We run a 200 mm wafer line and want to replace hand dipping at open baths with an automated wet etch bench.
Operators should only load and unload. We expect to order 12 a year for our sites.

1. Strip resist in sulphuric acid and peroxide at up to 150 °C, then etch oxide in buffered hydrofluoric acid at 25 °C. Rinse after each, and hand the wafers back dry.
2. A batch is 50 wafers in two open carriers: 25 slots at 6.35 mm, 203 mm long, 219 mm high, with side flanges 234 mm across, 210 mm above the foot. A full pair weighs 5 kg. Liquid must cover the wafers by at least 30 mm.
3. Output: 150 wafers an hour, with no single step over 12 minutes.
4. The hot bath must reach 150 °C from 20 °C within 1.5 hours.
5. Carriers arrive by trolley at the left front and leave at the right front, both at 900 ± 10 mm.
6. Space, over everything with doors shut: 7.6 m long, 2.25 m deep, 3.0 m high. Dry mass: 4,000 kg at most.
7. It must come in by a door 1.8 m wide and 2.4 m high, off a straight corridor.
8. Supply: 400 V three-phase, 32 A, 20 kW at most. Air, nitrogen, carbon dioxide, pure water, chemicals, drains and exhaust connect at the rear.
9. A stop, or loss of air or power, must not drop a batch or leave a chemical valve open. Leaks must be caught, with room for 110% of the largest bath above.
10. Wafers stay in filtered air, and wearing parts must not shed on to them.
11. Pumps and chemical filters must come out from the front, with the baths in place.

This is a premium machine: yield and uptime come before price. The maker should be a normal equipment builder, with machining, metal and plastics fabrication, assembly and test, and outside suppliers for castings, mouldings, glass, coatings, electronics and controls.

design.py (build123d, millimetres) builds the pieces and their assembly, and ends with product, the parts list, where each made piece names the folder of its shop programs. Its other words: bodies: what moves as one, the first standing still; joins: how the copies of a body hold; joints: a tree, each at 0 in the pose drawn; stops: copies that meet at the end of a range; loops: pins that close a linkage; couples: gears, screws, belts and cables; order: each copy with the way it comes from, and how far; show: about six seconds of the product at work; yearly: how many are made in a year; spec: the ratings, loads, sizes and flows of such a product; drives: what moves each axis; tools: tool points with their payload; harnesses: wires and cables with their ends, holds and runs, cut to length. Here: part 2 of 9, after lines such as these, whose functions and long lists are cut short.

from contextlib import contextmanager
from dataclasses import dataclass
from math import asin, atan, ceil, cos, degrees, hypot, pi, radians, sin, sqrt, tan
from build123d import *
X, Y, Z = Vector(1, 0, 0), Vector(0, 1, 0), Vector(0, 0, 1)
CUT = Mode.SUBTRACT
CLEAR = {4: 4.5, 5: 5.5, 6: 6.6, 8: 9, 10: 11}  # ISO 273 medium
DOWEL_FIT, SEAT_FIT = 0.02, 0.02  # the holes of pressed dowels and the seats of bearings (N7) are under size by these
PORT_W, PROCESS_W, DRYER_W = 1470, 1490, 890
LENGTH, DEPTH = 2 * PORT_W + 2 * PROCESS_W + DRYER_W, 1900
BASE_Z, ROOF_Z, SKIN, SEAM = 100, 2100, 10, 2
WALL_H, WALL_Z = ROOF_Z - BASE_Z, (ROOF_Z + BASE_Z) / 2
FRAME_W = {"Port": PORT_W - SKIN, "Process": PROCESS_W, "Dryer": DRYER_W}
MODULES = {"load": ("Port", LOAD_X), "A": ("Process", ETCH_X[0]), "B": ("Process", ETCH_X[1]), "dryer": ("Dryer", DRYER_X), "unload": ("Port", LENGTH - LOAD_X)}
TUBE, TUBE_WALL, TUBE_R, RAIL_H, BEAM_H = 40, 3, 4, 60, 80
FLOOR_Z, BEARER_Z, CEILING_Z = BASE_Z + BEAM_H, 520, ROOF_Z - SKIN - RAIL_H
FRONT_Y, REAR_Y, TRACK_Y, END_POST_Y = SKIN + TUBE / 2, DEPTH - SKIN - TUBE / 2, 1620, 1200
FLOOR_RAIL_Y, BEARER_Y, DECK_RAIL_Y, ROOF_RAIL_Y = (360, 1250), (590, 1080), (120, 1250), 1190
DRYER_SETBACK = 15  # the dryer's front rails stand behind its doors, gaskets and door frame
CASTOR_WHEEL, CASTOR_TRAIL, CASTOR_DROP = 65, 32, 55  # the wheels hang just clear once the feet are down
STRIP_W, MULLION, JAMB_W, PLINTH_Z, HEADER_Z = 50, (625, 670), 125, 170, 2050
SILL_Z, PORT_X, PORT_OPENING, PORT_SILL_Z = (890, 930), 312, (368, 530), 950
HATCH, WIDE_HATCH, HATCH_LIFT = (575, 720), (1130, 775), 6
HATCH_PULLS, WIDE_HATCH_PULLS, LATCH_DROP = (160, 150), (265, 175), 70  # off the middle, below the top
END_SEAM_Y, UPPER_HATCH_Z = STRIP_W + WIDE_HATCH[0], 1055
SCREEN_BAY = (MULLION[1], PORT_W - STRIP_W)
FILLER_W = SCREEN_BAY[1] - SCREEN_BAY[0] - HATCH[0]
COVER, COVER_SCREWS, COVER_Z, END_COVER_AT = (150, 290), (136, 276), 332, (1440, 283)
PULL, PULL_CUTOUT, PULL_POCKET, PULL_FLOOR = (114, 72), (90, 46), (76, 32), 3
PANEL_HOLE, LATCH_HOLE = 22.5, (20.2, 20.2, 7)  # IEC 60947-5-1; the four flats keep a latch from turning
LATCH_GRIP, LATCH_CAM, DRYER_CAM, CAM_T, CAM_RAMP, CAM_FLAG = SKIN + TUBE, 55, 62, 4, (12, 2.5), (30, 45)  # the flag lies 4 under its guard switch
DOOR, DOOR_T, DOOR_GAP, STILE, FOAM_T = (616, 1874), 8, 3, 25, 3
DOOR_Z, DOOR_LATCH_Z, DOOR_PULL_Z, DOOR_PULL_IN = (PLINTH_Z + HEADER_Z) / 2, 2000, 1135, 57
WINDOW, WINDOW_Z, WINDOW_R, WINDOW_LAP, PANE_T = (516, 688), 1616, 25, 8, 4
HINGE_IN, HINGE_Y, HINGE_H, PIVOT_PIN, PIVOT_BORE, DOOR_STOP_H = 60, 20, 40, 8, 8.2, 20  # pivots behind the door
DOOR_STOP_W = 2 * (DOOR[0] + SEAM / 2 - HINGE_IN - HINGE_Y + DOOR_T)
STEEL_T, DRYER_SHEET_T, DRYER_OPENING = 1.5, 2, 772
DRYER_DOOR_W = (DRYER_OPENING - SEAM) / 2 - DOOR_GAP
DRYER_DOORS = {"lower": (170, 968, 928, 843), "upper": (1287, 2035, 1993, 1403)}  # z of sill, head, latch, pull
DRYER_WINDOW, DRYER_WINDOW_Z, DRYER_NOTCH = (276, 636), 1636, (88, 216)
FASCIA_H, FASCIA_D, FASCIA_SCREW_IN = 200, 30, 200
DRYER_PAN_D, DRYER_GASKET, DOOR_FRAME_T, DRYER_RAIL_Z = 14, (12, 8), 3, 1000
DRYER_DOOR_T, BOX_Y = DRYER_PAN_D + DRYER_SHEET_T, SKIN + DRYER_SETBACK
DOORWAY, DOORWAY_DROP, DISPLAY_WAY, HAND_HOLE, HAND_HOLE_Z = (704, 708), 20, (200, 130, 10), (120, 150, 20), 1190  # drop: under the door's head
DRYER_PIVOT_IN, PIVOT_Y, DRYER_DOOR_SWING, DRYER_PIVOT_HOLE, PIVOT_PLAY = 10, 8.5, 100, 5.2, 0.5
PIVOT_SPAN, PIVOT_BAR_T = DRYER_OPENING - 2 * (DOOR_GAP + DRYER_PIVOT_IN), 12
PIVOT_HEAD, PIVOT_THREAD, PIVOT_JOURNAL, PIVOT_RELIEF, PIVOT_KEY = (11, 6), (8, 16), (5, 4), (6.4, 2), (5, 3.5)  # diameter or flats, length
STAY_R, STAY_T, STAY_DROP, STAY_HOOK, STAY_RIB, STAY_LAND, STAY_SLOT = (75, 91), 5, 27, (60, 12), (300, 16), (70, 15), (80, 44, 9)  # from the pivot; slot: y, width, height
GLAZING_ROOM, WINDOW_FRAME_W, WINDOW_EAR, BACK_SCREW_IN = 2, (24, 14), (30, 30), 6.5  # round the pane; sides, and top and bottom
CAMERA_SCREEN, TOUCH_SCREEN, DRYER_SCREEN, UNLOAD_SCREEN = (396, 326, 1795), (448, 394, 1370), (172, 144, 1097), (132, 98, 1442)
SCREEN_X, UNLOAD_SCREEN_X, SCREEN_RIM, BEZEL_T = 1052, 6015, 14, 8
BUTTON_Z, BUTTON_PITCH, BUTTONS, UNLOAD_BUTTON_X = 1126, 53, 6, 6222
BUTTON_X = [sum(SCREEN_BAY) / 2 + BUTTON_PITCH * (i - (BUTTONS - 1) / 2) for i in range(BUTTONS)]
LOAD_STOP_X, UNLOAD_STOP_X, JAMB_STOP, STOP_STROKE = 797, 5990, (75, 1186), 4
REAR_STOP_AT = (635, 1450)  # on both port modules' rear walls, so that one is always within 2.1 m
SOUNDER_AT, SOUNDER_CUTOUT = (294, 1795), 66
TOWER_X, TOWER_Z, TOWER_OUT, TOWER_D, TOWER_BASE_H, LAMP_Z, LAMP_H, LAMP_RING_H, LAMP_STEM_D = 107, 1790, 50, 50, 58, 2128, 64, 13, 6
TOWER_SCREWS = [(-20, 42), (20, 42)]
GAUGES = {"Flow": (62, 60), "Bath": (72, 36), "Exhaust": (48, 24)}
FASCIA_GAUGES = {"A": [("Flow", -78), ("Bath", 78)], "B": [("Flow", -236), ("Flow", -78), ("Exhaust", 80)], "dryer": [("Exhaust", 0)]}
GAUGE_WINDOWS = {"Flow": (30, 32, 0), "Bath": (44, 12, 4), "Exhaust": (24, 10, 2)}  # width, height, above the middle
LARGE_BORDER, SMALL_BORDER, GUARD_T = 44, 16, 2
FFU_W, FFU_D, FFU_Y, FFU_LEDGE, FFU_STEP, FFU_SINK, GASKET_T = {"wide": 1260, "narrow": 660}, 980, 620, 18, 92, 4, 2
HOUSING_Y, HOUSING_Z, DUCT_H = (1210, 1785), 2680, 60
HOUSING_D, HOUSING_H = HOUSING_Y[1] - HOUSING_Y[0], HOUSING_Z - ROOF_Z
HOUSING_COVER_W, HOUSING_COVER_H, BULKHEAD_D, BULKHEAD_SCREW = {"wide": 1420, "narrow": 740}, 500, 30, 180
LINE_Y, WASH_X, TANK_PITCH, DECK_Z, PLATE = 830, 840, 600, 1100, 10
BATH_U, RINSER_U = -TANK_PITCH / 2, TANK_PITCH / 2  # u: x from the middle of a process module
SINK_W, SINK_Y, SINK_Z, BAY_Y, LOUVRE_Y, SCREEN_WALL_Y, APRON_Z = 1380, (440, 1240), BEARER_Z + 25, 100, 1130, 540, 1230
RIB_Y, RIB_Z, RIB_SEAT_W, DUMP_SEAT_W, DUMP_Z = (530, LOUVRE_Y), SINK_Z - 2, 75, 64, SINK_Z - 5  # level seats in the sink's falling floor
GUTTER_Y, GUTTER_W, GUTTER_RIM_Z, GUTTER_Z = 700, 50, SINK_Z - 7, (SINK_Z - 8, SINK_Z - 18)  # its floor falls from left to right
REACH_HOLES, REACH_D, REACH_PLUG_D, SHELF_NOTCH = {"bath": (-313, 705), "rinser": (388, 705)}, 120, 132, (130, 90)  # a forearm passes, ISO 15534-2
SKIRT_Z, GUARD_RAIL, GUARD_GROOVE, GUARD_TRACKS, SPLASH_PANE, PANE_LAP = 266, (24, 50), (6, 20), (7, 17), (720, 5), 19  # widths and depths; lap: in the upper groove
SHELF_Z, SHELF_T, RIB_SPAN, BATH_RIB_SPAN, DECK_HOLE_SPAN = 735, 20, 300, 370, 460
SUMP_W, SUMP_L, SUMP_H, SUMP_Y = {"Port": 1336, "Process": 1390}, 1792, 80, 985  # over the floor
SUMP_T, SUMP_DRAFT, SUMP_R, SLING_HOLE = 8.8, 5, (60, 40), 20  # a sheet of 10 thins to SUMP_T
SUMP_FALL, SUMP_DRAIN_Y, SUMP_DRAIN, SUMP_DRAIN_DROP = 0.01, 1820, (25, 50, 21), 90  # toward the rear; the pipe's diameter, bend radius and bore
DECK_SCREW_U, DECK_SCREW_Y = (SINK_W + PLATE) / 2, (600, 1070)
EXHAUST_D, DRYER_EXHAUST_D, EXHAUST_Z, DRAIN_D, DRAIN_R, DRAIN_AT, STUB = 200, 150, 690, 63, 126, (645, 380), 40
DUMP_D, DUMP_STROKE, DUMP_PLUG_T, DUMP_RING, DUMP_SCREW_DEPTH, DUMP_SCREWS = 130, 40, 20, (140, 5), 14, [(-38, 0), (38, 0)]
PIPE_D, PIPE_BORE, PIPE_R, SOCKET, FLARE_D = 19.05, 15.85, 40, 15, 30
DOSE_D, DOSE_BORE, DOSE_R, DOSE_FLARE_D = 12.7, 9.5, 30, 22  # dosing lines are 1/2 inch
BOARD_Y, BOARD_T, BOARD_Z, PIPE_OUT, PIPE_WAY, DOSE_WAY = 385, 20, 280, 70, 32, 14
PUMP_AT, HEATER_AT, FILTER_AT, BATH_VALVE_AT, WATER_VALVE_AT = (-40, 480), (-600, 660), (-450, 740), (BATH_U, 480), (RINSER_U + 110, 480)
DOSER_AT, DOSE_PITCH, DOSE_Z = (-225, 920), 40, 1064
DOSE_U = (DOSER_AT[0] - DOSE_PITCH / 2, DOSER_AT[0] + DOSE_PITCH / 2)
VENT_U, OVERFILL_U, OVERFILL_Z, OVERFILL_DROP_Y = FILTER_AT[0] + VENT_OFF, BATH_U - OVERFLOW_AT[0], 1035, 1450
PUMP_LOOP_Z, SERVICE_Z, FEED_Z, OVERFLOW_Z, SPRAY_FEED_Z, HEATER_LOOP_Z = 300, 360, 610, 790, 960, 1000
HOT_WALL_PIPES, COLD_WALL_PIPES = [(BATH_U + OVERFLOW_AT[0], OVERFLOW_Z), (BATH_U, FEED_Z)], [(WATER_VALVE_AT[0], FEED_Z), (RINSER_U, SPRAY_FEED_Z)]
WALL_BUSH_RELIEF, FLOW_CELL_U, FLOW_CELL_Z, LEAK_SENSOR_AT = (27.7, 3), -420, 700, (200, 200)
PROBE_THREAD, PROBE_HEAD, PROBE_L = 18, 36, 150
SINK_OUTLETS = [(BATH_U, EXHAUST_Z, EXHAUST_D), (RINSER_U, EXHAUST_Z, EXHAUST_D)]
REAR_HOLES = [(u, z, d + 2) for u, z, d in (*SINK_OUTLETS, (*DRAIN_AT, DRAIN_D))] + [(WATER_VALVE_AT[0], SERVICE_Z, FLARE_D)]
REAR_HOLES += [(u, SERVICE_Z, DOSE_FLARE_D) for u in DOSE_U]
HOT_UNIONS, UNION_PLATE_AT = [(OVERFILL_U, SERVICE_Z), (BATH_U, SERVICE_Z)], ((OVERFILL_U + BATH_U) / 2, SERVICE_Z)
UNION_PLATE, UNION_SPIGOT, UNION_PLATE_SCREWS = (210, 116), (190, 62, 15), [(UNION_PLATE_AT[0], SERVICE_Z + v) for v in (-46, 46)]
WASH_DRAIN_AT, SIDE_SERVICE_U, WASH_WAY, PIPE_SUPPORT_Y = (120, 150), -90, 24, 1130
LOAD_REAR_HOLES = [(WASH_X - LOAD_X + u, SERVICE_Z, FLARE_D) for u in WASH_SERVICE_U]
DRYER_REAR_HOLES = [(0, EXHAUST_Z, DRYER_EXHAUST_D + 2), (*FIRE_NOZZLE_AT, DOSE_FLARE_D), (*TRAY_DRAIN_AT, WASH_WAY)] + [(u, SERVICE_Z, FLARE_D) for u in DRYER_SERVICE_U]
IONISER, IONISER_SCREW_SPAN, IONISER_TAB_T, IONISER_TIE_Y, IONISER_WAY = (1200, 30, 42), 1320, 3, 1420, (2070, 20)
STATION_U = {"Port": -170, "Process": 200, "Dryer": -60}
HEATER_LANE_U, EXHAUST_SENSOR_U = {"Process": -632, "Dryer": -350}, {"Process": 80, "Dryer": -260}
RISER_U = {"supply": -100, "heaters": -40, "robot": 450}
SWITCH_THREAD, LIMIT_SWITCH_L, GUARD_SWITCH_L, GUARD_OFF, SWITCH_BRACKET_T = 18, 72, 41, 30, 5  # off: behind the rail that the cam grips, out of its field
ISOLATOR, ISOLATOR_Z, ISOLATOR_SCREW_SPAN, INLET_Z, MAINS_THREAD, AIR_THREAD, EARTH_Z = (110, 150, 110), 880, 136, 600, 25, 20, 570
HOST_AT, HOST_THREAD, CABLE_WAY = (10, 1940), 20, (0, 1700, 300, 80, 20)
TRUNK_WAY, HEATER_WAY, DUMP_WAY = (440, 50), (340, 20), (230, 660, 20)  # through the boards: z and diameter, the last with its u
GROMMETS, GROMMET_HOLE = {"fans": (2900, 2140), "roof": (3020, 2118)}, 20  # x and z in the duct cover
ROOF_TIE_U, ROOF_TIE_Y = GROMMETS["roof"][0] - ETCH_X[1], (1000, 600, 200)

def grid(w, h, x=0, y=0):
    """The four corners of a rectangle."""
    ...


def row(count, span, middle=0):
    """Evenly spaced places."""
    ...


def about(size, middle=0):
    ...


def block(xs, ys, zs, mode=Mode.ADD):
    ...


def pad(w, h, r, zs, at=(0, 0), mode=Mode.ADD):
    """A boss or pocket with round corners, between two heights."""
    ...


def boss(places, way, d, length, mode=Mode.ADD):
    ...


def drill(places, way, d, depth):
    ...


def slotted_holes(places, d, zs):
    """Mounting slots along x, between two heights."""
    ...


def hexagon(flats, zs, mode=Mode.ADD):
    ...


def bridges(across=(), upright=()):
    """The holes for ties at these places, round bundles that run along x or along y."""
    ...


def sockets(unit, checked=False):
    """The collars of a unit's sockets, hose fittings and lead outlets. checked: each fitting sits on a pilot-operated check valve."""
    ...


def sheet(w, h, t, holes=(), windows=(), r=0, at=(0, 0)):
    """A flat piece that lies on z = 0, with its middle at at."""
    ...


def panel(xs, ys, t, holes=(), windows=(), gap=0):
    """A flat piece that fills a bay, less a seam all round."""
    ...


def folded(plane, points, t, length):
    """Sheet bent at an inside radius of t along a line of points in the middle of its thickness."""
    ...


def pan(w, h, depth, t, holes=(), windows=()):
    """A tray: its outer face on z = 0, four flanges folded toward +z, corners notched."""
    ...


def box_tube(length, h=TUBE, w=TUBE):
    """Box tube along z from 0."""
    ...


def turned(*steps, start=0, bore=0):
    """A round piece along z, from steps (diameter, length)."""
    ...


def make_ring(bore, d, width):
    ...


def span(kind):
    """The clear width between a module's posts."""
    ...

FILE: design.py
def make_castor_fork():
    with BuildPart() as fork:
        with BuildSketch(Plane.XZ):
            Polygon((-26, -8), (-CASTOR_TRAIL - 16, -56), (-CASTOR_TRAIL - 12, -72), (-CASTOR_TRAIL + 30, -72), (32, -26), (32, -8), align=None)
        extrude(amount=27, both=True)
        block((-70, 40), about(44), (-80, -16), CUT)
        add(turned((68, 10), (16, 20), start=-10))
        boss([(-CASTOR_TRAIL, -27, -CASTOR_DROP)], Y, 12, 54)
    return fork.part


def make_castor_wheel():
    with BuildPart() as wheel:
        boss([(-CASTOR_TRAIL, -21, -CASTOR_DROP)], Y, CASTOR_WHEEL, 42)
        chamfer(wheel.edges().filter_by(GeomType.CIRCLE), 3)
        drill([(-CASTOR_TRAIL, -21, -CASTOR_DROP)], Y, 12, 42)
    return wheel.part


def make_rear_castor():
    with BuildPart() as castor:
        add([make_castor_fork(), make_castor_wheel()])
    return castor.part


# ---------------------------------------------------------------- skin: routed PVC, x and y of a panel as it is seen from outside


def make_corner_strip():
    return sheet(STRIP_W - SEAM / 2, WALL_H, SKIN)


def make_mullion_strip():
    return sheet(MULLION[1] - MULLION[0], WALL_H, SKIN)


def bay_strip(width, zs):
    return panel(about(width - SEAM), zs, SKIN)


def make_port_plinth():
    return bay_strip(HATCH[0], (BASE_Z, PLINTH_Z))


def make_port_sill():
    return bay_strip(HATCH[0], SILL_Z)


def make_port_header():
    return bay_strip(HATCH[0], (HEADER_Z, ROOF_Z))


def make_screen_plinth():
    return bay_strip(HATCH[0] + FILLER_W, (BASE_Z, PLINTH_Z))


def make_screen_header():
    return bay_strip(HATCH[0] + FILLER_W, (HEADER_Z, ROOF_Z))


def make_door_plinth():
    return bay_strip(PROCESS_W - 2 * JAMB_W, (BASE_Z, PLINTH_Z))


def make_door_header():
    return bay_strip(PROCESS_W - 2 * JAMB_W, (HEADER_Z, ROOF_Z))


def make_end_plinth():
    return bay_strip(WIDE_HATCH[0], (BASE_Z, PLINTH_Z))


def make_end_band():
    return bay_strip(WIDE_HATCH[0], (PLINTH_Z + WIDE_HATCH[1], UPPER_HATCH_Z))


def make_end_header():
    return bay_strip(WIDE_HATCH[0], (UPPER_HATCH_Z + WIDE_HATCH[1], ROOF_Z))


def make_end_strip():
    return sheet(STRIP_W - SKIN, WALL_H, SKIN)


def make_end_panel():
    opening = (*END_COVER_AT, COVER[0] - 30, COVER[1] - 30, 10)
    return panel((END_SEAM_Y, DEPTH), (BASE_Z, ROOF_Z), SKIN, [(*at, 4) for at in grid(*COVER_SCREWS, *END_COVER_AT)], [opening])


def mirrored(xs):
    """The same bay at the unload end."""
    return LENGTH - xs[1], LENGTH - xs[0]


def port_window(x):
    return (x, PORT_SILL_Z + PORT_OPENING[1] / 2, *PORT_OPENING, 4)


def make_load_port_panel():
    holes = [(*SOUNDER_AT, SOUNDER_CUTOUT), (TOWER_X, TOWER_Z, 14), *[(TOWER_X + x, TOWER_Z + z, 5) for x, z in TOWER_SCREWS]]
    return panel((STRIP_W, MULLION[0]), (SILL_Z[1], HEADER_Z), SKIN, holes, [port_window(PORT_X)], SEAM)


def make_unload_port_panel():
    holes = [(UNLOAD_BUTTON_X, BUTTON_Z, PANEL_HOLE)]
    return panel(mirrored((STRIP_W, MULLION[0])), (SILL_Z[1], HEADER_Z), SKIN, holes, [port_window(LENGTH - PORT_X)], SEAM)


def screen_screws(screen):
    return grid(screen[0] - SCREEN_RIM, screen[1] - 100)


def screen_window(x, screen):
    return (x, screen[2], screen[0] - 2 * SCREEN_RIM, screen[1] - 2 * SCREEN_RIM, 4)


def screen_holes(x, screen):
    return [(x + u, screen[2] + v, CLEAR[5]) for u, v in screen_screws(screen)]


def make_control_panel():
    screens = (CAMERA_SCREEN, TOUCH_SCREEN)
    holes = [(x, BUTTON_Z, PANEL_HOLE) for x in (LOAD_STOP_X, *BUTTON_X)] + [hole for s in screens for hole in screen_holes(SCREEN_X, s)]
    return panel(SCREEN_BAY, (SILL_Z[0], HEADER_Z), SKIN, holes, [screen_window(SCREEN_X, s) for s in screens], SEAM)


def make_unload_panel():
    holes = [(UNLOAD_STOP_X, BUTTON_Z, PANEL_HOLE)]
    return panel(mirrored(SCREEN_BAY), (SILL_Z[0], HEADER_Z), SKIN, holes, [screen_window(UNLOAD_SCREEN_X, UNLOAD_SCREEN)], SEAM)


def make_filler_panel():
    opening = (0, COVER_Z, COVER[0] - 30, COVER[1] - 30, 10)
    return panel(about(FILLER_W), (PLINTH_Z, SILL_Z[0]), SKIN, [(*at, 4) for at in grid(*COVER_SCREWS, 0, COVER_Z)], [opening], SEAM / 2)


def make_access_cover():
    return sheet(*COVER, 3, [(*at, CLEAR[4]) for at in grid(*COVER_SCREWS)], r=4)


def make_stop_jamb():
    return panel((SEAM / 2, JAMB_W), (BASE_Z, ROOF_Z), SKIN, [(*JAMB_STOP, PANEL_HOLE)])


def make_plain_jamb():
    return panel((-JAMB_W, -SEAM / 2), (BASE_Z, ROOF_Z), SKIN)


def hatch(size, pulls):
    """A lift-off panel; y = 0 is the foot of its opening."""
    w, h = size
    windows = [(x, h - pulls[1], *PULL_CUTOUT, 6) for x in (-pulls[0], pulls[0])]
    return panel(about(w - 2 * DOOR_GAP), (SEAM, h - HATCH_LIFT), SKIN, windows=[(0, h - LATCH_DROP, *LATCH_HOLE), *windows])


def make_hatch():
    return hatch(HATCH, HATCH_PULLS)


def make_wide_hatch():
    return hatch(WIDE_HATCH, WIDE_HATCH_PULLS)


def make_hatch_hook():
    """A ledge that lies on the frame rail and hooks behind it"""
    reach, lip = TUBE + 0.5, HATCH_LIFT - 2
    with BuildPart() as hook:
        with BuildSketch(Plane.YZ):
            Polygon((0, 0), (0, -reach), (-lip, -reach - 1), (-lip, -reach - 8), (15, -reach - 8), (15, 0), align=None)
        extrude(amount=200, both=True)
    return hook.part


def pocket_pull(rim, proud, deep):
    with BuildPart() as pull:
        pad(*rim, 8, (0, proud))
        chamfer(pull.edges().group_by(Axis.Z)[-1], proud / 3)
        pad(PULL_CUTOUT[0] - 0.4, PULL_CUTOUT[1] - 0.4, 6, (-deep, 0))
        pad(*PULL_POCKET, 4, (PULL_FLOOR - deep, proud), mode=CUT)
    return pull.part


def make_pull():
    return pocket_pull(PULL, 6, 18)


def make_steel_pull():
    return pocket_pull((110, 58), 3, DRYER_PAN_D - 1)


def latch_housing(t, grip):
    """Origin on the outer face of the panel."""
    flats = LATCH_HOLE[0] - 0.2
    with BuildPart() as housing:
        add(turned((19, grip), (32, 4), start=-grip))
        chamfer(housing.edges().group_by(Axis.Z)[-1], 1.5)
        pad(flats, flats, LATCH_HOLE[2], (-t - 4, 0))
        block(about(flats + 1.4), about(5), (-t - 3, -t))  # sprung wedges
        drill([(0, 0, 4)], -Z, 14, grip + 4)
    return housing.part


def latch_cam(grip, reach, flag=False):
    run, rise = CAM_RAMP
    with BuildPart() as cam:
        add(turned((14, grip + CAM_T + 4), start=-grip - CAM_T))
        pad(20, reach + 10, 3, (-grip - CAM_T, -grip), (0, reach / 2 - 5))
        if flag:
            block(about(CAM_FLAG[0]), (reach - CAM_T, reach), (-grip - CAM_FLAG[1], -grip))  # faces the guard switch
        with BuildSketch(Plane.XZ.offset(-reach)):  # the ramp that draws the door on to its gasket
            Polygon((10 - run, -grip), (10, -grip - rise), (20, -grip - rise), (20, -grip), align=None)
        extrude(amount=reach - 10, mode=CUT)
        block(about(2.5), about(9), (-4, 4), CUT)  # key slot
    return cam.part


def make_hatch_latch():
    return latch_housing(SKIN, LATCH_GRIP)


def make_latch_cam():
    return latch_cam(LATCH_GRIP, LATCH_CAM)


def make_flag_cam():
    return latch_cam(LATCH_GRIP, LATCH_CAM, flag=True)


def make_door_latch():
    return latch_housing(DOOR_T, LATCH_GRIP)


def make_dryer_latch():
    return latch_housing(DRYER_SHEET_T, LATCH_GRIP + DRYER_SETBACK)


def make_dryer_cam():
    return latch_cam(LATCH_GRIP + DRYER_SETBACK, DRYER_CAM, flag=True)


def make_ring_nut():
    with BuildPart() as nut:
        add(make_ring(22, 32, 4))
        chamfer(nut.edges().group_by(Axis.Z)[-1].sort_by(SortBy.RADIUS)[-1], 1.5)
    return nut.part


def tall_door(side):
    """side: -1 hangs on the left jamb, 1 on the right."""
    pull = (-side * (DOOR[0] / 2 - DOOR_PULL_IN), DOOR_PULL_Z, *PULL_CUTOUT[::-1], 6)
    with BuildPart() as door:
        add(sheet(*DOOR, DOOR_T, windows=[(0, DOOR_LATCH_Z, *LATCH_HOLE), pull, (0, WINDOW_Z, *WINDOW, WINDOW_R)], at=(0, DOOR_Z)))
        pad(WINDOW[0] + 2 * WINDOW_LAP + 1, WINDOW[1] + 2 * WINDOW_LAP + 1, WINDOW_R + WINDOW_LAP, (0, PANE_T), (0, WINDOW_Z), CUT)  # rebate
    return door.part


def make_left_door():
    return tall_door(-1)


def make_right_door():
    return tall_door(1)


def make_window():
    return sheet(WINDOW[0] + 2 * WINDOW_LAP, WINDOW[1] + 2 * WINDOW_LAP, PANE_T, r=WINDOW_R + WINDOW_LAP)


def make_door_stile():
    return sheet(STILE, DOOR[1] - 2 * HINGE_H, STILE)


def make_pivot_block():
    """Welded behind a door's corner; its back meets the end of the door stop at 90 degrees"""
    half = HINGE_Y - DOOR_T
    with BuildPart() as pivot:
        with BuildSketch():
            Polygon((DOOR_GAP - HINGE_IN, -half), (-15, -half), (0, 1 - half), (0, half - 1), (-15, half), (DOOR_GAP - HINGE_IN, half), align=None)
            Circle(half - 1)
            Circle(PIVOT_BORE / 2, mode=CUT)
        extrude(amount=HINGE_H)
    return pivot.part


def make_pivot_socket():
    return make_ring(PIVOT_PIN - DOWEL_FIT, 18, PLINTH_Z + DOOR_GAP - BASE_Z - RAIL_H)


def make_door_head_rail():
    with BuildPart() as rail:
        add(box_tube(span("Process")))
        drill([(HINGE_Y - FRONT_Y, -TUBE / 2, z) for z in about(2 * (DOOR[0] - HINGE_IN) + SEAM, span("Process") / 2)], Y, PIVOT_PIN - DOWEL_FIT, TUBE)
    return rail.part


def make_door_stop():
    """A solid bar, in which no spill can stand: the door shuts on its front, the latch grips its back"""
    return panel(about(TUBE), (0, DOOR_STOP_H), DOOR_STOP_W)


def make_door_gasket():
    return sheet(DOOR_STOP_W, 6, FOAM_T)  # drawn free; the doors squeeze it by a third


def make_dryer_front():
    """Seen from inside."""
    openings = [(0, (sill + head) / 2, DRYER_OPENING, head - sill, 1) for sill, head, *_ in DRYER_DOORS.values()]
    return panel(about(DRYER_W - SEAM), (BASE_Z, ROOF_Z), DRYER_SHEET_T, windows=[*openings, screen_window(0, DRYER_SCREEN)])


def make_dryer_stile():
    return sheet(TUBE, WALL_H, SKIN - DRYER_SHEET_T)


def doorway_z(level):
    """The middle of a doorway behind the dryer's doors."""
    return DRYER_DOORS[level][1] - DOORWAY_DROP - DOORWAY[1] / 2


def make_dryer_door_frame():
    """It backs both gaskets and closes the tray's front; the stays land behind the doorways' upper corners"""
    (w, h), (land, drop) = DOORWAY, STAY_LAND
    half = [(w / 2, -h / 2), (w / 2, h / 2 - drop), (PIVOT_SPAN / 2 - land, h / 2 - drop), (PIVOT_SPAN / 2 - land, h / 2)]
    hand_holes = [(u, HAND_HOLE_Z, *HAND_HOLE) for u in about(DRYER_OPENING - HAND_HOLE[0])]  # to the middle pivot screws
    with BuildPart() as plate:
        add(panel(about(span("Dryer")), (BASE_Z, ROOF_Z - SKIN), DOOR_FRAME_T, windows=[(0, DRYER_SCREEN[2], *DISPLAY_WAY), *hand_holes]))
        with BuildSketch():
            with Locations(*[(0, doorway_z(level)) for level in DRYER_DOORS]):
                Polygon(*half, *[(-u, v) for u, v in half[::-1]], align=None)
        extrude(amount=DOOR_FRAME_T, mode=CUT)
    return plate.part


def make_dryer_gasket():
    """Soft closed-cell foam, drawn free; the doors squeeze it by a quarter"""
    wide, thick = DRYER_GASKET
    return sheet(DOORWAY[0] + 2 * wide, DOORWAY[1] + 2 * wide, thick, windows=[(0, 0, *DOORWAY, 1)])


def make_meeting_seal():
    """Foam between two doors, drawn free; they squeeze it by a third"""
    return sheet(DRYER_DOOR_T - 2 * DRYER_SHEET_T, DOORWAY[1] + 2 * DRYER_GASKET[0], FOAM_T)


def make_pivot_bar():
    """Sill or head of an opening, from post to post"""
    return panel(about(span("Dryer")), (DRYER_SHEET_T, BOX_Y - DOOR_FRAME_T), PIVOT_BAR_T, [(u, PIVOT_Y, PIVOT_THREAD[0]) for u in about(PIVOT_SPAN)])


def make_pivot_screw():
    """Its journal enters the door's flange, which lies on its shoulder; with both backed out the door comes off"""
    (d, length), (flats, deep) = PIVOT_THREAD, PIVOT_KEY
    floor, pilot = PIVOT_HEAD[1] - deep, flats + 0.1
    with BuildPart() as screw:
        add(turned(PIVOT_JOURNAL, (d, length - PIVOT_RELIEF[1]), PIVOT_RELIEF, PIVOT_HEAD, start=-length - PIVOT_JOURNAL[1]))
        chamfer(screw.edges().group_by(Axis.Z)[0], 0.5)
        hexagon(flats, (floor, PIVOT_HEAD[1]), CUT)
        with BuildSketch(Plane.XZ):  # the broach's pilot hole
            Polygon((0, floor - 0.3 * pilot), (pilot / 2, floor), (pilot / 2, PIVOT_HEAD[1]), (0, PIVOT_HEAD[1]), align=None)
        revolve(axis=Axis.Z, mode=CUT)
    return screw.part


def window_corners(side, wider=0, higher=0):
    """Of a dryer window, notched round the pull, and grown by that much a side; seen from inside."""
    w, h = DRYER_WINDOW[0] / 2 + wider, DRYER_WINDOW[1] / 2 + higher
    step, shelf = w - DRYER_NOTCH[0], DRYER_NOTCH[1] - h
    return [(side * x, DRYER_WINDOW_Z + y) for x, y in ((-w, -h), (step, -h), (step, shelf), (w, shelf), (w, h), (-w, h))]


def dryer_window(side, wider=0, higher=None):
    with BuildSketch() as outline:
        Polygon(*window_corners(side, wider, higher or wider)[::side], align=None)
        fillet(outline.vertices(), WINDOW_R)
    return outline.sketch


def dryer_door(level, side):
    """A folded pan, seen from inside. side: -1 is the left door."""
    sill, head, latch, pull = DRYER_DOORS[level]
    with BuildPart() as door:
        with Locations((0, (sill + head) / 2)):
            add(pan(DRYER_DOOR_W, head - sill - 2 * DOOR_GAP, DRYER_PAN_D, DRYER_SHEET_T))
        pad(*LATCH_HOLE, (0, DRYER_SHEET_T), (0, latch), CUT)
        pad(*PULL_CUTOUT[::-1], 6, (0, DRYER_SHEET_T), (side * (DRYER_DOOR_W / 2 - DOOR_PULL_IN), pull), CUT)
        drill([(-side * (DRYER_DOOR_W / 2 - DRYER_PIVOT_IN), sill, PIVOT_Y)], Y, DRYER_PIVOT_HOLE, head - sill)  # pivots
        if level == "upper":
            extrude(dryer_window(side), DRYER_SHEET_T, dir=Z, mode=CUT)
    return door.part


def make_dryer_upper_left_door():
    return dryer_door("upper", -1)


def make_dryer_upper_right_door():
    return dryer_door("upper", 1)


def make_dryer_lower_left_door():
    return dryer_door("lower", -1)


def make_dryer_lower_right_door():
    return dryer_door("lower", 1)


def stay_ears():
    """x of the screws under both ends of the stay's rib, on a right door."""
    return [DRYER_PIVOT_IN + reach - DRYER_DOOR_W / 2 for reach in (sum(STAY_R) / 2, STAY_RIB[0] - WINDOW_EAR[0] / 2)]


def back_screws():
    """Of the upper right door: down both sides of its window frame, inside the gasket, and two at the stay."""
    edge = WINDOW_LAP + GLAZING_ROOM
    (hinge, foot), (step, _), (_, shelf), (free, _), (_, top), _ = window_corners(1, edge + BACK_SCREW_IN, -WINDOW_R)
    ear = DRYER_DOORS["upper"][1] - STAY_DROP - 8
    return [*[(hinge, z) for z in (foot, DRYER_WINDOW_Z, top)], (step, foot), (free, shelf), (free, top), *[(x, ear) for x in stay_ears()]]


def door_back(level, holes=()):
    """It closes a door's pan to a box, and bears the tail of the latch"""
    sill, head, latch, _ = DRYER_DOORS[level]
    return panel(about(DRYER_DOOR_W), (sill + DOOR_GAP, head - DOOR_GAP), DRYER_SHEET_T, [(0, latch, LATCH_HOLE[0]), *holes])


def make_lower_door_back():
    return door_back("lower")


def make_upper_door_back():
    with BuildPart() as back:
        add(door_back("upper", [(*at, CLEAR[4]) for at in back_screws()]))
        extrude(dryer_window(1), DRYER_SHEET_T, dir=Z, mode=CUT)
    return back.part


def make_window_frame():
    """Welded into an upper door: it keeps the door from twisting, and bears the pane's weight"""
    edge, t = WINDOW_LAP + GLAZING_ROOM, DRYER_PAN_D - DRYER_SHEET_T
    top = DRYER_WINDOW_Z + DRYER_WINDOW[1] / 2 + edge + WINDOW_FRAME_W[1]
    with BuildPart() as frame:
        extrude(dryer_window(1, *[edge + wide for wide in WINDOW_FRAME_W]), t, dir=Z)
        for x in stay_ears():
            pad(WINDOW_EAR[0], 2 * WINDOW_EAR[1], 8, (0, t), (x, top))
        extrude(dryer_window(1, edge), t, dir=Z, mode=CUT)
        drill([(*at, 0) for at in back_screws()], Z, 4, t)
    return frame.part


def make_glazing_channel():
    """It grips the pane's edge, and is drawn squeezed between door and back"""
    t = DRYER_PAN_D - DRYER_SHEET_T
    with BuildPart() as channel:
        extrude(dryer_window(1, WINDOW_LAP + GLAZING_ROOM), t / 2, both=True)
        extrude(dryer_window(1), t / 2, both=True, mode=CUT)
        add(make_dryer_pane(), mode=CUT)
    return channel.part


def make_dryer_pane():
    with BuildPart() as pane:
        extrude(dryer_window(1, WINDOW_LAP), PANE_T / 2, both=True)
    return pane.part


def make_door_stay():
    """An arc about the pivot, from a rib along the door's back; its hook lands behind the door frame when the door is wide open"""
    (inner, outer), (tip, thick) = STAY_R, STAY_HOOK
    with BuildPart() as stay:
        with BuildSketch():
            Circle(outer)
            Circle(inner, mode=CUT)
            with Locations((0, DRYER_DOOR_T - PIVOT_Y)):
                Rectangle(3 * outer, 2 * outer, align=(Align.CENTER, Align.MAX), mode=CUT)
            with Locations(Rot(Z=DRYER_DOOR_SWING) * Pos(tip, BOX_Y - PIVOT_Y)):
                Rectangle(4 * outer, outer, align=(Align.CENTER, Align.MIN), mode=CUT)
                Rectangle(outer - tip, thick, align=Align.MIN)
            with Locations((inner, DRYER_DOOR_T - PIVOT_Y)):
                Rectangle(STAY_RIB[0] - inner, STAY_RIB[1], align=Align.MIN)
        extrude(amount=STAY_T)
    return stay.part


def fascia(width, gauges=()):
    """Seen from inside; it is screwed to the roof through its lower flange."""
    windows = [(-x, 0, GAUGES[kind][0] - 4, GAUGES[kind][1] - 3, 0.5) for kind, x in gauges]
    with BuildPart() as piece:
        add(pan(width - SEAM, FASCIA_H, FASCIA_D, STEEL_T, windows=windows))
        drill([(x, -FASCIA_H / 2, FASCIA_D - 9) for x in about(width - 2 * FASCIA_SCREW_IN)], Y, CLEAR[5], STEEL_T)
    return piece.part


def make_port_fascia():
    return fascia(PORT_W)


def make_fascia_a():
    return fascia(PROCESS_W, FASCIA_GAUGES["A"])


def make_fascia_b():
    return fascia(PROCESS_W, FASCIA_GAUGES["B"])


def make_dryer_fascia():
    return fascia(DRYER_W, FASCIA_GAUGES["dryer"])


def size_of(kind):
    return "narrow" if kind == "Dryer" else "wide"


def ffu_screws(size):
    return [(x, 0) for x in about(FFU_W[size] + FFU_LEDGE)]


def fascia_middle(module):
    return {"load": PORT_W / 2, "unload": LENGTH - PORT_W / 2}.get(module, MODULES[module][1])


def skin_width(module):
    return PORT_W if MODULES[module][0] == "Port" else FRAME_W[MODULES[module][0]]


def fascia_screws(module):
    return [(x, FASCIA_D - 9) for x in about(skin_width(module) - 2 * FASCIA_SCREW_IN, fascia_middle(module))]


def bulkhead_screws(x, side):
    return [(x + side * (BULKHEAD_D - 10), y) for y in about(2 * BULKHEAD_SCREW, sum(HOUSING_Y) / 2)]


def over_latches(kind):
    """Where guard switches stand over the cams of a module's doors."""
    door, rail = {"Process": (DOOR[0], 0), "Dryer": (DRYER_DOOR_W, DRYER_SETBACK)}.get(kind, (0, 0))
    return [(u, SKIN + TUBE + rail + GUARD_OFF) for u in about(door + SEAM) if door]


def roof(module):
    """With the fan filter's opening; under the switchgear, a cable way leads down to the chase"""
    kind, x = MODULES[module]
    holes = [(u, v + FFU_Y, 5) for u, v in ffu_screws(size_of(kind))] + [(u - x, v, 5) for u, v in fascia_screws(module)]
    holes += [(*at, 6) for side in (-1, 1) for at in bulkhead_screws(fascia_middle(module) - x - side * skin_width(module) / 2, side)]
    holes += [(*at, SWITCH_THREAD) for at in over_latches(kind)] + bridges(upright=[(ROOF_TIE_U, y) for y in ROOF_TIE_Y if kind == "Process"])
    if kind == "Port":
        holes += [(u, LINE_Y, 5) for u in about(IONISER_SCREW_SPAN)] + bridges(upright=[(STATION_U[kind], IONISER_TIE_Y)])
    windows = [(0, FFU_Y, FFU_W[size_of(kind)] - 40, FFU_D - 40, 10)] + [CABLE_WAY] * (kind == "Process")
    return panel(about(FRAME_W[kind]), (SKIN, DEPTH - SKIN), SKIN, holes, windows)


def make_port_roof():
    return roof("load")


def make_process_roof():
    return roof("A")


def make_dryer_roof():
    return roof("dryer")


def make_cable_way_guard():
    """Its soft lip keeps the cables off the roof's edge"""
    *_, w, h, r = CABLE_WAY
    return sheet(w + 40, h + 40, 3, windows=[(0, 14, w - 40, h - 32, r)], r=10)


def rear_wall(kind, holes=(), windows=()):
    """Seen from inside"""
    w, h = HATCH if kind == "Dryer" else WIDE_HATCH
    return panel(about(FRAME_W[kind] - SEAM), (BASE_Z, ROOF_Z), SKIN, holes, [(0, rear_hatch_z(kind) + h / 2, w, h, 3), *windows])


def rear_hatch_z(kind):
    return UPPER_HATCH_Z + (WIDE_HATCH[1] - HATCH[1] if kind == "Dryer" else 0)


def make_load_rear_wall():
    return rear_wall("Port", [*LOAD_REAR_HOLES, (*REAR_STOP_AT, PANEL_HOLE)])


def make_unload_rear_wall():
    return rear_wall("Port", [(-REAR_STOP_AT[0], REAR_STOP_AT[1], PANEL_HOLE)])


def make_mains_rear_wall():
    u = RISER_U["supply"]
    holes = [(u, INLET_Z, MAINS_THREAD), *[(x, ISOLATOR_Z, 5) for x in about(ISOLATOR_SCREW_SPAN, u)], *[(*at, 5) for at in UNION_PLATE_SCREWS]]
    w, h, r = UNION_SPIGOT
    return rear_wall("Process", REAR_HOLES + holes, [(u, ISOLATOR_Z, ISOLATOR[0] + 2, ISOLATOR[1] + 2, 6), (*UNION_PLATE_AT, w + 2, h + 2, r + 1)])


def make_union_plate():
    """It carries the unions of the hot bath's drain and overfill line, and keeps their heat off the rear wall"""
    with BuildPart() as plate:
        add(sheet(*UNION_PLATE, PLATE, [(*at, CLEAR[5]) for at in UNION_PLATE_SCREWS], r=8, at=UNION_PLATE_AT))
        pad(*UNION_SPIGOT, (-SKIN, 0), UNION_PLATE_AT)
        drill([(*at, -SKIN) for at in HOT_UNIONS], Z, FLARE_D, SKIN + PLATE)
    return plate.part


def make_process_rear_wall():
    return rear_wall("Process", [*REAR_HOLES, (BATH_U, SERVICE_Z, FLARE_D), (RISER_U["supply"], INLET_Z, AIR_THREAD), (*HOST_AT, HOST_THREAD)])


def make_dryer_rear_wall():
    return rear_wall("Dryer", DRYER_REAR_HOLES)


# ---------------------------------------------------------------- roof housing and fan filter units


def cover_screws(size):
    return grid(HOUSING_COVER_W[size] - 200, HOUSING_COVER_H - 20)


def hood(width, size):
    """Top and back of the electrical housing over one module, with its service opening"""
    back, top = HOUSING_D - STEEL_T / 2, HOUSING_H - STEEL_T / 2
    with BuildPart() as piece:
        folded(Plane.YZ, [(STEEL_T, top), (back, top), (back, 0)], STEEL_T, width)
        block(about(HOUSING_COVER_W[size] - 40), (HOUSING_D - 5, HOUSING_D), about(HOUSING_COVER_H - 40, HOUSING_H / 2), CUT)
        drill([(u, HOUSING_D, HOUSING_H / 2 + v) for u, v in cover_screws(size)], -Y, 3.3, 5)
    return piece.part


def make_port_hood():
    return hood(PORT_W, "wide")


def make_process_hood():
    return hood(PROCESS_W, "wide")


def make_dryer_hood():
    return hood(DRYER_W, "narrow")


def make_housing_front():
    return panel((0, LENGTH), (DUCT_H, HOUSING_H), STEEL_T)


def make_housing_bulkhead():
    w, h = HOUSING_D - 2 * STEEL_T, HOUSING_H - STEEL_T
    with BuildPart() as bulkhead:
        add(make_housing_end())
        pad(w - 200, 120, 20, (0, STEEL_T), (0, 140 - h / 2), CUT)  # cable way
    return bulkhead.part


def make_housing_end():
    w, h = HOUSING_D - 2 * STEEL_T, HOUSING_H - STEEL_T
    with BuildPart() as end:
        add(pan(w, h, BULKHEAD_D, STEEL_T))
        drill([(x, -h / 2, BULKHEAD_D - 10) for x in about(2 * BULKHEAD_SCREW)], Y, CLEAR[6], STEEL_T)
    return end.part


def housing_cover(size):
    """With four rows of vents"""
    vents = [(x, y, 100, 6, 2.5) for x in row(4, HOUSING_COVER_W[size] - 300) for y in (-180, -160, 160, 180)]
    return sheet(HOUSING_COVER_W[size], HOUSING_COVER_H, STEEL_T, [(*at, CLEAR[4]) for at in cover_screws(size)], vents, 4)


def make_wide_housing_cover():
    return housing_cover("wide")


def make_narrow_housing_cover():
    return housing_cover("narrow")

def make_tapping_screw():
    with BuildPart() as screw:
        add(turned((4.2, 9.5), (8, 3), start=-9.5))
        chamfer(screw.edges().group_by(Axis.Z)[-1], 1.2)
        block(about(4), about(1), (1.5, 3), CUT)
        block(about(1), about(4), (1.5, 3), CUT)
    return screw.part


def make_cable_duct_cover():
    """Closes the cable way under the housing's front."""
    return panel((SEAM, LENGTH - SEAM), (ROOF_Z, ROOF_Z + DUCT_H), STEEL_T, [(*at, GROMMET_HOLE) for at in GROMMETS.values()])


def fan_filter_unit(size):
    w = FFU_W[size]
    with BuildPart() as unit:
        block(about(w + 2 * FFU_LEDGE), about(FFU_D + 2 * FFU_LEDGE), (0, FFU_STEP))  # filter frame
        block(about(w), about(FFU_D), (FFU_STEP, 2 * FFU_STEP))  # fan hood
        block(about(w - 40), about(FFU_D - 40), (0, 8), CUT)
        fans = [(x, 0, 2 * FFU_STEP) for x in (about(w / 2) if size == "wide" else [0])]
        for d in (340, 260, 180):  # inlet grilles
            drill(fans, -Z, d, 12)
            boss(fans, -Z, d - 60, 12)
        slotted_holes(ffu_screws(size), CLEAR[5], (0, FFU_STEP))
        slotted_holes(ffu_screws(size), 10, (FFU_STEP - FFU_SINK, FFU_STEP))
        block(about(80), (FFU_D / 2, FFU_D / 2 + 54), (4, 40))  # terminal box
        sockets(f"{size.title()} fan filter")
    return unit.part


def make_wide_fan_filter():
    return fan_filter_unit("wide")


def make_narrow_fan_filter():
    return fan_filter_unit("narrow")


def filter_gasket(size):
    """Foam, drawn free; the unit squeezes it by a third"""
    opening = (0, 0, FFU_W[size] - 30, FFU_D - 30, 10)
    return sheet(FFU_W[size] + 2 * FFU_LEDGE, FFU_D + 2 * FFU_LEDGE, FOAM_T, [(*at, 8) for at in ffu_screws(size)], [opening])


def make_wide_filter_gasket():
    return filter_gasket("wide")


def make_narrow_filter_gasket():
    return filter_gasket("narrow")


def make_ioniser():
    """It hangs across the fan filter's opening; the emitter pins stand in cups"""
    length, w, h = IONISER
    cups = [(x, 0, -h) for x in row(15, length - 80)]
    with BuildPart() as bar:
        block(about(length), about(w), (-h, 0))
        chamfer(bar.edges().filter_by(Axis.X).group_by(Axis.Z)[0], 6)
        pad(IONISER_SCREW_SPAN + 20, w - 6, 5, (-IONISER_TAB_T, 0))
        slotted_holes([(x, 0) for x in about(IONISER_SCREW_SPAN)], CLEAR[5], (-IONISER_TAB_T, 0))
        boss(cups, -Z, 14, 8)
        drill(cups, -Z, 10, 8)
        boss(cups, -Z, 1.5, 6)
        sockets("Ioniser")
    return bar.part


# ---------------------------------------------------------------- instruments: origin on the panel's outer face, z outward


def screen_case(screen, border, depth, wall=0):
    """wall: the thickness that a small one snaps into; a large one is screwed from behind."""
    w, h, _ = screen
    with BuildPart() as case:
        pad(w, h, 3, (0, BEZEL_T))
        pad(w - 2 * SCREEN_RIM - 0.6, h - 2 * SCREEN_RIM - 0.6, 4, (-depth, 0))
        block(about(w - 2 * border + 2), about(h - 2 * border + 2), (BEZEL_T - 3, BEZEL_T), CUT)
        if wall:
            block(about(w - 2 * SCREEN_RIM + 1), about(h / 3), (-wall - 3, -wall))  # clips
        else:
            drill([(*at, 0) for at in screen_screws(screen)], Z, 5, BEZEL_T - 1)
    return case.part


def make_camera_monitor():
    return screen_case(CAMERA_SCREEN, LARGE_BORDER, 50)


def make_touch_screen():
    return screen_case(TOUCH_SCREEN, LARGE_BORDER, 70)


def screen_glass(screen):
    with BuildPart() as glass:
        block(about(screen[0] - 2 * LARGE_BORDER), about(screen[1] - 2 * LARGE_BORDER), (BEZEL_T - 3, BEZEL_T - 1))
    return glass.part


def make_camera_monitor_glass():
    return screen_glass(CAMERA_SCREEN)


def make_touch_screen_glass():
    return screen_glass(TOUCH_SCREEN)


def make_dryer_display():
    with BuildPart() as case:
        add(screen_case(DRYER_SCREEN, SMALL_BORDER, 45, DRYER_SHEET_T))
        boss([(x, 44, BEZEL_T - 3) for x in row(6, 110)], Z, 8, 2)  # lamps
        for y in row(3, 60, -10):
            pad(36, 14, 3, (BEZEL_T - 3, BEZEL_T - 1), (-20, y))  # keys
    return case.part


def make_unload_display():
    return screen_case(UNLOAD_SCREEN, SMALL_BORDER, 40, SKIN)


def gauge(kind):
    """A panel instrument that snaps into the fascia; its display lies sunk in the bezel."""
    (w, h), window = GAUGES[kind], GAUGE_WINDOWS[kind]
    with BuildPart() as case:
        pad(w, h, 1.5, (0, 5))
        block(about(w - 4.4), about(h - 3.4), (-60, 0))
        block(about(w - 3), about(h / 3), (-STEEL_T - 3, -STEEL_T))  # clips
        block(about(window[0]), about(window[1], window[2]), (1, 5), CUT)
    return case.part


def make_flow_gauge():
    return gauge("Flow")


def make_bath_gauge():
    return gauge("Bath")


def make_exhaust_gauge():
    return gauge("Exhaust")


def make_button():
    """A cap in a bezel; it snaps into the panel."""
    with BuildPart() as button:
        add(turned((20, 25), (22, 20), (30, 9), start=-45))
        chamfer(button.edges().group_by(Axis.Z)[-1], 1)
        drill([(0, 0, 9)], -Z, 25, 3)
        boss([(0, 0, 6)], Z, 23, 5)
        block(about(PANEL_HOLE + 1), about(5), (-SKIN - 3, -SKIN))  # clips
    return button.part


def make_stop_mushroom():
    with BuildPart() as head:
        add(turned((15.9, 18), (42, 13), start=GUARD_T))
        fillet(head.edges().group_by(Axis.Z)[-1], 5)
    return head.part


def stop_switch(d, high, notch):
    """With a guard cup round the mushroom, open at both sides."""
    with BuildPart() as body:
        add(turned((20, 25), (22, 20), (d, high), start=-45))
        add(turned((d - 8, high), start=GUARD_T), mode=CUT)
        block(about(d), about(notch), (0.45 * high, high), CUT)
        boss([(0, 0, GUARD_T)], Z, 30, 12)
        drill([(0, 0, GUARD_T + 12)], -Z, 16, 12 + STOP_STROKE)
    return body.part


def make_large_stop_switch():
    return stop_switch(96, 32, 30)


def make_small_stop_switch():
    return stop_switch(60, 26, 26)


def make_sounder():
    with BuildPart() as sounder:
        pad(84, 84, 10, (0, 16))
        fillet(sounder.edges().group_by(Axis.Z)[-1], 3)
        for d in (64, 48, 32):  # grille
            drill([(0, 0, 16)], -Z, d, 3)
            boss([(0, 0, 15)], -Z, d - 8, 2)
        boss([(0, 0, 0)], -Z, SOUNDER_CUTOUT - 0.4, 40)
        block(about(SOUNDER_CUTOUT + 1), about(6), (-SKIN - 3, -SKIN))  # clips
        sockets("Sounder")
    return sounder.part


def make_tower_bracket():
    """With the pole, the base of the lamps, and the rings that part them on their stem."""
    top = LAMP_Z - TOWER_Z
    with BuildPart() as bracket:
        boss([(0, top, TOWER_OUT)], -Y, TOWER_D, TOWER_BASE_H)
        chamfer(bracket.edges().group_by(Axis.Y)[0], 8)
        boss([(0, 0, TOWER_OUT)], Y, 22, top)
        boss([(0, top, TOWER_OUT)], Y, LAMP_STEM_D, 3 * LAMP_H + 2 * LAMP_RING_H)
        boss([(0, top + i * (LAMP_H + LAMP_RING_H), TOWER_OUT) for i in (1, 2)], -Y, TOWER_D, LAMP_RING_H)
        for y in row(3, 14, top - 22):  # the buzzer's slots
            block((-TOWER_D / 2, -12), about(4, y), (TOWER_OUT + 6, TOWER_OUT + TOWER_D / 2), CUT)
        pad(54, 100, 8, (0, 5))
        block(about(44), (-28, 34), (5, TOWER_OUT))
        with BuildSketch(Plane.XY.offset(TOWER_OUT)):
            Polygon((0, -48), (12, -48), (24, -28), (24, 30), (18, 36), (0, 36), align=None)
        revolve(axis=Axis((0, 0, TOWER_OUT), Y))
        drill([(0, 0, 2)], Z, 12, TOWER_OUT)  # cable way
        drill([(0, -40, TOWER_OUT + 30)], -Z, 9, 20)  # socket of the pole's clamp screw
        drill([(*at, 0) for at in TOWER_SCREWS], Z, CLEAR[5], 5)
        sockets("Tower bracket")
    return bracket.part


def make_lamp():
    return turned((TOWER_D, LAMP_H), bore=LAMP_STEM_D)


# ---------------------------------------------------------------- sumps and sinks of PVC


def tub(kind, inset, top):
    """The shape of a sump, up to a height, that much inside its outer face."""
    lean = inset * tan(radians(45 - SUMP_DRAFT / 2))
    with BuildPart() as shape:
        block(about(SUMP_W[kind] - 2 * lean), about(SUMP_L - 2 * lean), (inset, top))
        draft(shape.faces().filter_by(Axis.Z, reverse=True), Plane.XY.offset(inset), -SUMP_DRAFT)
        for level, radius in zip((1, 0), SUMP_R):
            fillet(shape.edges().group_by(Axis.Z)[level], radius - inset)
    return shape.part


def sump(kind):
    """Formed without a seam; a sling hooks into the holes under its rim. It lies with a fall toward its drain."""
    with BuildPart() as tray:
        add(tub(kind, 0, SUMP_H))
        add(tub(kind, SUMP_T, SUMP_H), mode=CUT)
        drill([(-SUMP_W[kind], y, SUMP_H - SLING_HOLE) for y in about(1000)], X, SLING_HOLE, 2 * SUMP_W[kind])
        drill([(0, SUMP_DRAIN_Y - SUMP_Y, 0)], Z, SUMP_DRAIN[0], SUMP_T)
    return tray.part


def make_sump():
    """It reaches under the splash panes, both side walls and the rear unions."""
    return sump("Process")


def make_wash_sump():
    return sump("Port")


def sump_z(y):
    """The height of a sump's underside."""
    return FLOOR_Z - SUMP_FALL * (y - FLOOR_RAIL_Y[0])


def make_sump_drain():
    """DN20, flush with the sump's floor at its low end; it leads under the frame to a valve of the fab's acid drain, which is opened only to empty the sump."""
    y = SUMP_DRAIN_Y - SUMP_Y
    return bent([(0, y, SUMP_T), (0, y, -SUMP_DRAIN_DROP), (0, DEPTH + STUB - SUMP_Y, -SUMP_DRAIN_DROP)], *SUMP_DRAIN)


def make_pipe_support():
    """It stands in the sump; the lines of a process module or of the jaw wash pass through it on their way to the rear wall, a hot drain in a bush."""
    wide = [WATER_VALVE_AT[0], *[u for u, *_ in LOAD_REAR_HOLES]]
    holes = [(u, SERVICE_Z, ceil(d)) for places, d in ((wide, PIPE_D), (DOSE_U, DOSE_D), ([BATH_U], FLARE_D)) for u in places]
    return panel((BATH_U - 35, max(wide) + 30), (sump_z(PIPE_SUPPORT_Y - PLATE) + SUMP_T, SERVICE_Z + 35), PLATE, holes)


def sink_falls():
    """y and z of the floor's top, from front to back."""
    (front, back), (first, last) = SINK_Y, RIB_Y
    levels = [((front, front + PLATE), SINK_Z), ((first, first + RIB_SEAT_W), RIB_Z), (about(GUTTER_W, GUTTER_Y), GUTTER_RIM_Z)]
    levels += [(about(DUMP_SEAT_W, LINE_Y), DUMP_Z), ((last - RIB_SEAT_W, last), RIB_Z), ((back - PLATE, back), SINK_Z)]
    return [(y, z) for ys, z in levels for y in ys]


def make_sink_floor():
    """It falls from front and back into a gutter, and the gutter to the drain."""
    left, right = about(SINK_W)
    with BuildPart() as floor:
        with BuildSketch(Plane.YZ):
            Polygon(*[(y, BEARER_Z) for y in SINK_Y], *sink_falls()[::-1], align=None)
        extrude(amount=SINK_W / 2, both=True)
        with BuildSketch(Plane.XZ.offset(-GUTTER_Y)):
            Polygon((left, GUTTER_Z[0]), (right, GUTTER_Z[1]), (right, SINK_Z), (left, SINK_Z), align=None)
        extrude(amount=GUTTER_W / 2, both=True, mode=CUT)
        drill([(DRAIN_AT[0], GUTTER_Y, SINK_Z)], -Z, DRAIN_D, SINK_Z - BEARER_Z)
        drill([(RINSER_U + u, LINE_Y + v, DUMP_Z) for u, v in DUMP_SCREWS], -Z, 6, DUMP_SCREW_DEPTH)
    return floor.part


def outline_sheet(corners, t, hollow=()):
    """A flat piece of any outline; the corners in hollow keep the cutter's radius."""
    with BuildPart() as piece:
        with BuildSketch() as outline:
            Polygon(*corners, align=None)
            if hollow:
                fillet([outline.vertices().sort_by_distance((*at, 0))[0] for at in hollow], 5)
        extrude(amount=t, dir=Z)
    return piece.part


def make_sink_side():
    """Its front part rises to the ceiling and parts the air of two modules, and its skirt drips into the sump; the batch passes behind it."""
    seat = [(LOUVRE_Y, DECK_Z - PLATE), (SCREEN_WALL_Y, DECK_Z - PLATE)]
    skirt, top = [(BAY_Y, SKIRT_Z), (SINK_Y[0], SKIRT_Z), (SINK_Y[0], BEARER_Z)], CEILING_Z - 10
    corners = [*skirt, (SINK_Y[1], BEARER_Z), (SINK_Y[1], APRON_Z), (LOUVRE_Y, APRON_Z), *seat, (SCREEN_WALL_Y, top), (BAY_Y, top)]
    with BuildPart() as side:
        add(outline_sheet(corners, PLATE, [skirt[-1], *seat]))
        drill([(y, DECK_Z - PLATE, PLATE / 2) for y in DECK_SCREW_Y], -Y, 5, 25)
    return side.part


def make_sink_divider():
    return panel((SINK_Y[0] + PLATE, LOUVRE_Y), (SHELF_Z + SHELF_T, DECK_Z - PLATE), 2 * PLATE)


def make_sink_front():
    """The unions under the tanks are reached through its two large holes; by the bath's, which stays open, the exhaust draws on the plumbing bay."""
    holes = [(*at, FLARE_D) for at in HOT_WALL_PIPES] + [(*at, PIPE_D) for at in COLD_WALL_PIPES] + [(u, DOSE_Z, DOSE_D) for u in DOSE_U]
    return panel(about(SINK_W), (SINK_Z, DECK_Z - PLATE), PLATE, [*holes, DUMP_WAY, (VENT_U, DOSE_Z, PIPE_WAY), *[(*at, REACH_D) for at in REACH_HOLES.values()]])


def make_reach_plug():
    """It keeps a dump's splashes in the sink."""
    with BuildPart() as plug:
        add(turned((REACH_D + 3, 3), (REACH_D, PLATE), (REACH_PLUG_D, 4), start=-PLATE - 3))
        chamfer(plug.edges().group_by(Axis.Z)[0], 2)
        pad(70, 10, 4, (4, 22))  # grip
    return plug.part


def make_wall_bush():
    """Screws into the sink's wall and keeps a hot pipe off the PVC."""
    with BuildPart() as bush:
        add(turned((40, 5), WALL_BUSH_RELIEF, (FLARE_D, PLATE), start=-5, bore=PIPE_D + 0.1))
        chamfer(bush.edges().group_by(Axis.Z)[-1].sort_by(SortBy.RADIUS)[-1], 1.2)
    return bush.part


def make_sink_back():
    return panel(about(SINK_W), (SINK_Z, APRON_Z - PLATE), PLATE, [*SINK_OUTLETS, (EXHAUST_SENSOR_U["Process"], EXHAUST_Z, PROBE_THREAD), (OVERFILL_U, OVERFLOW_Z, FLARE_D)])
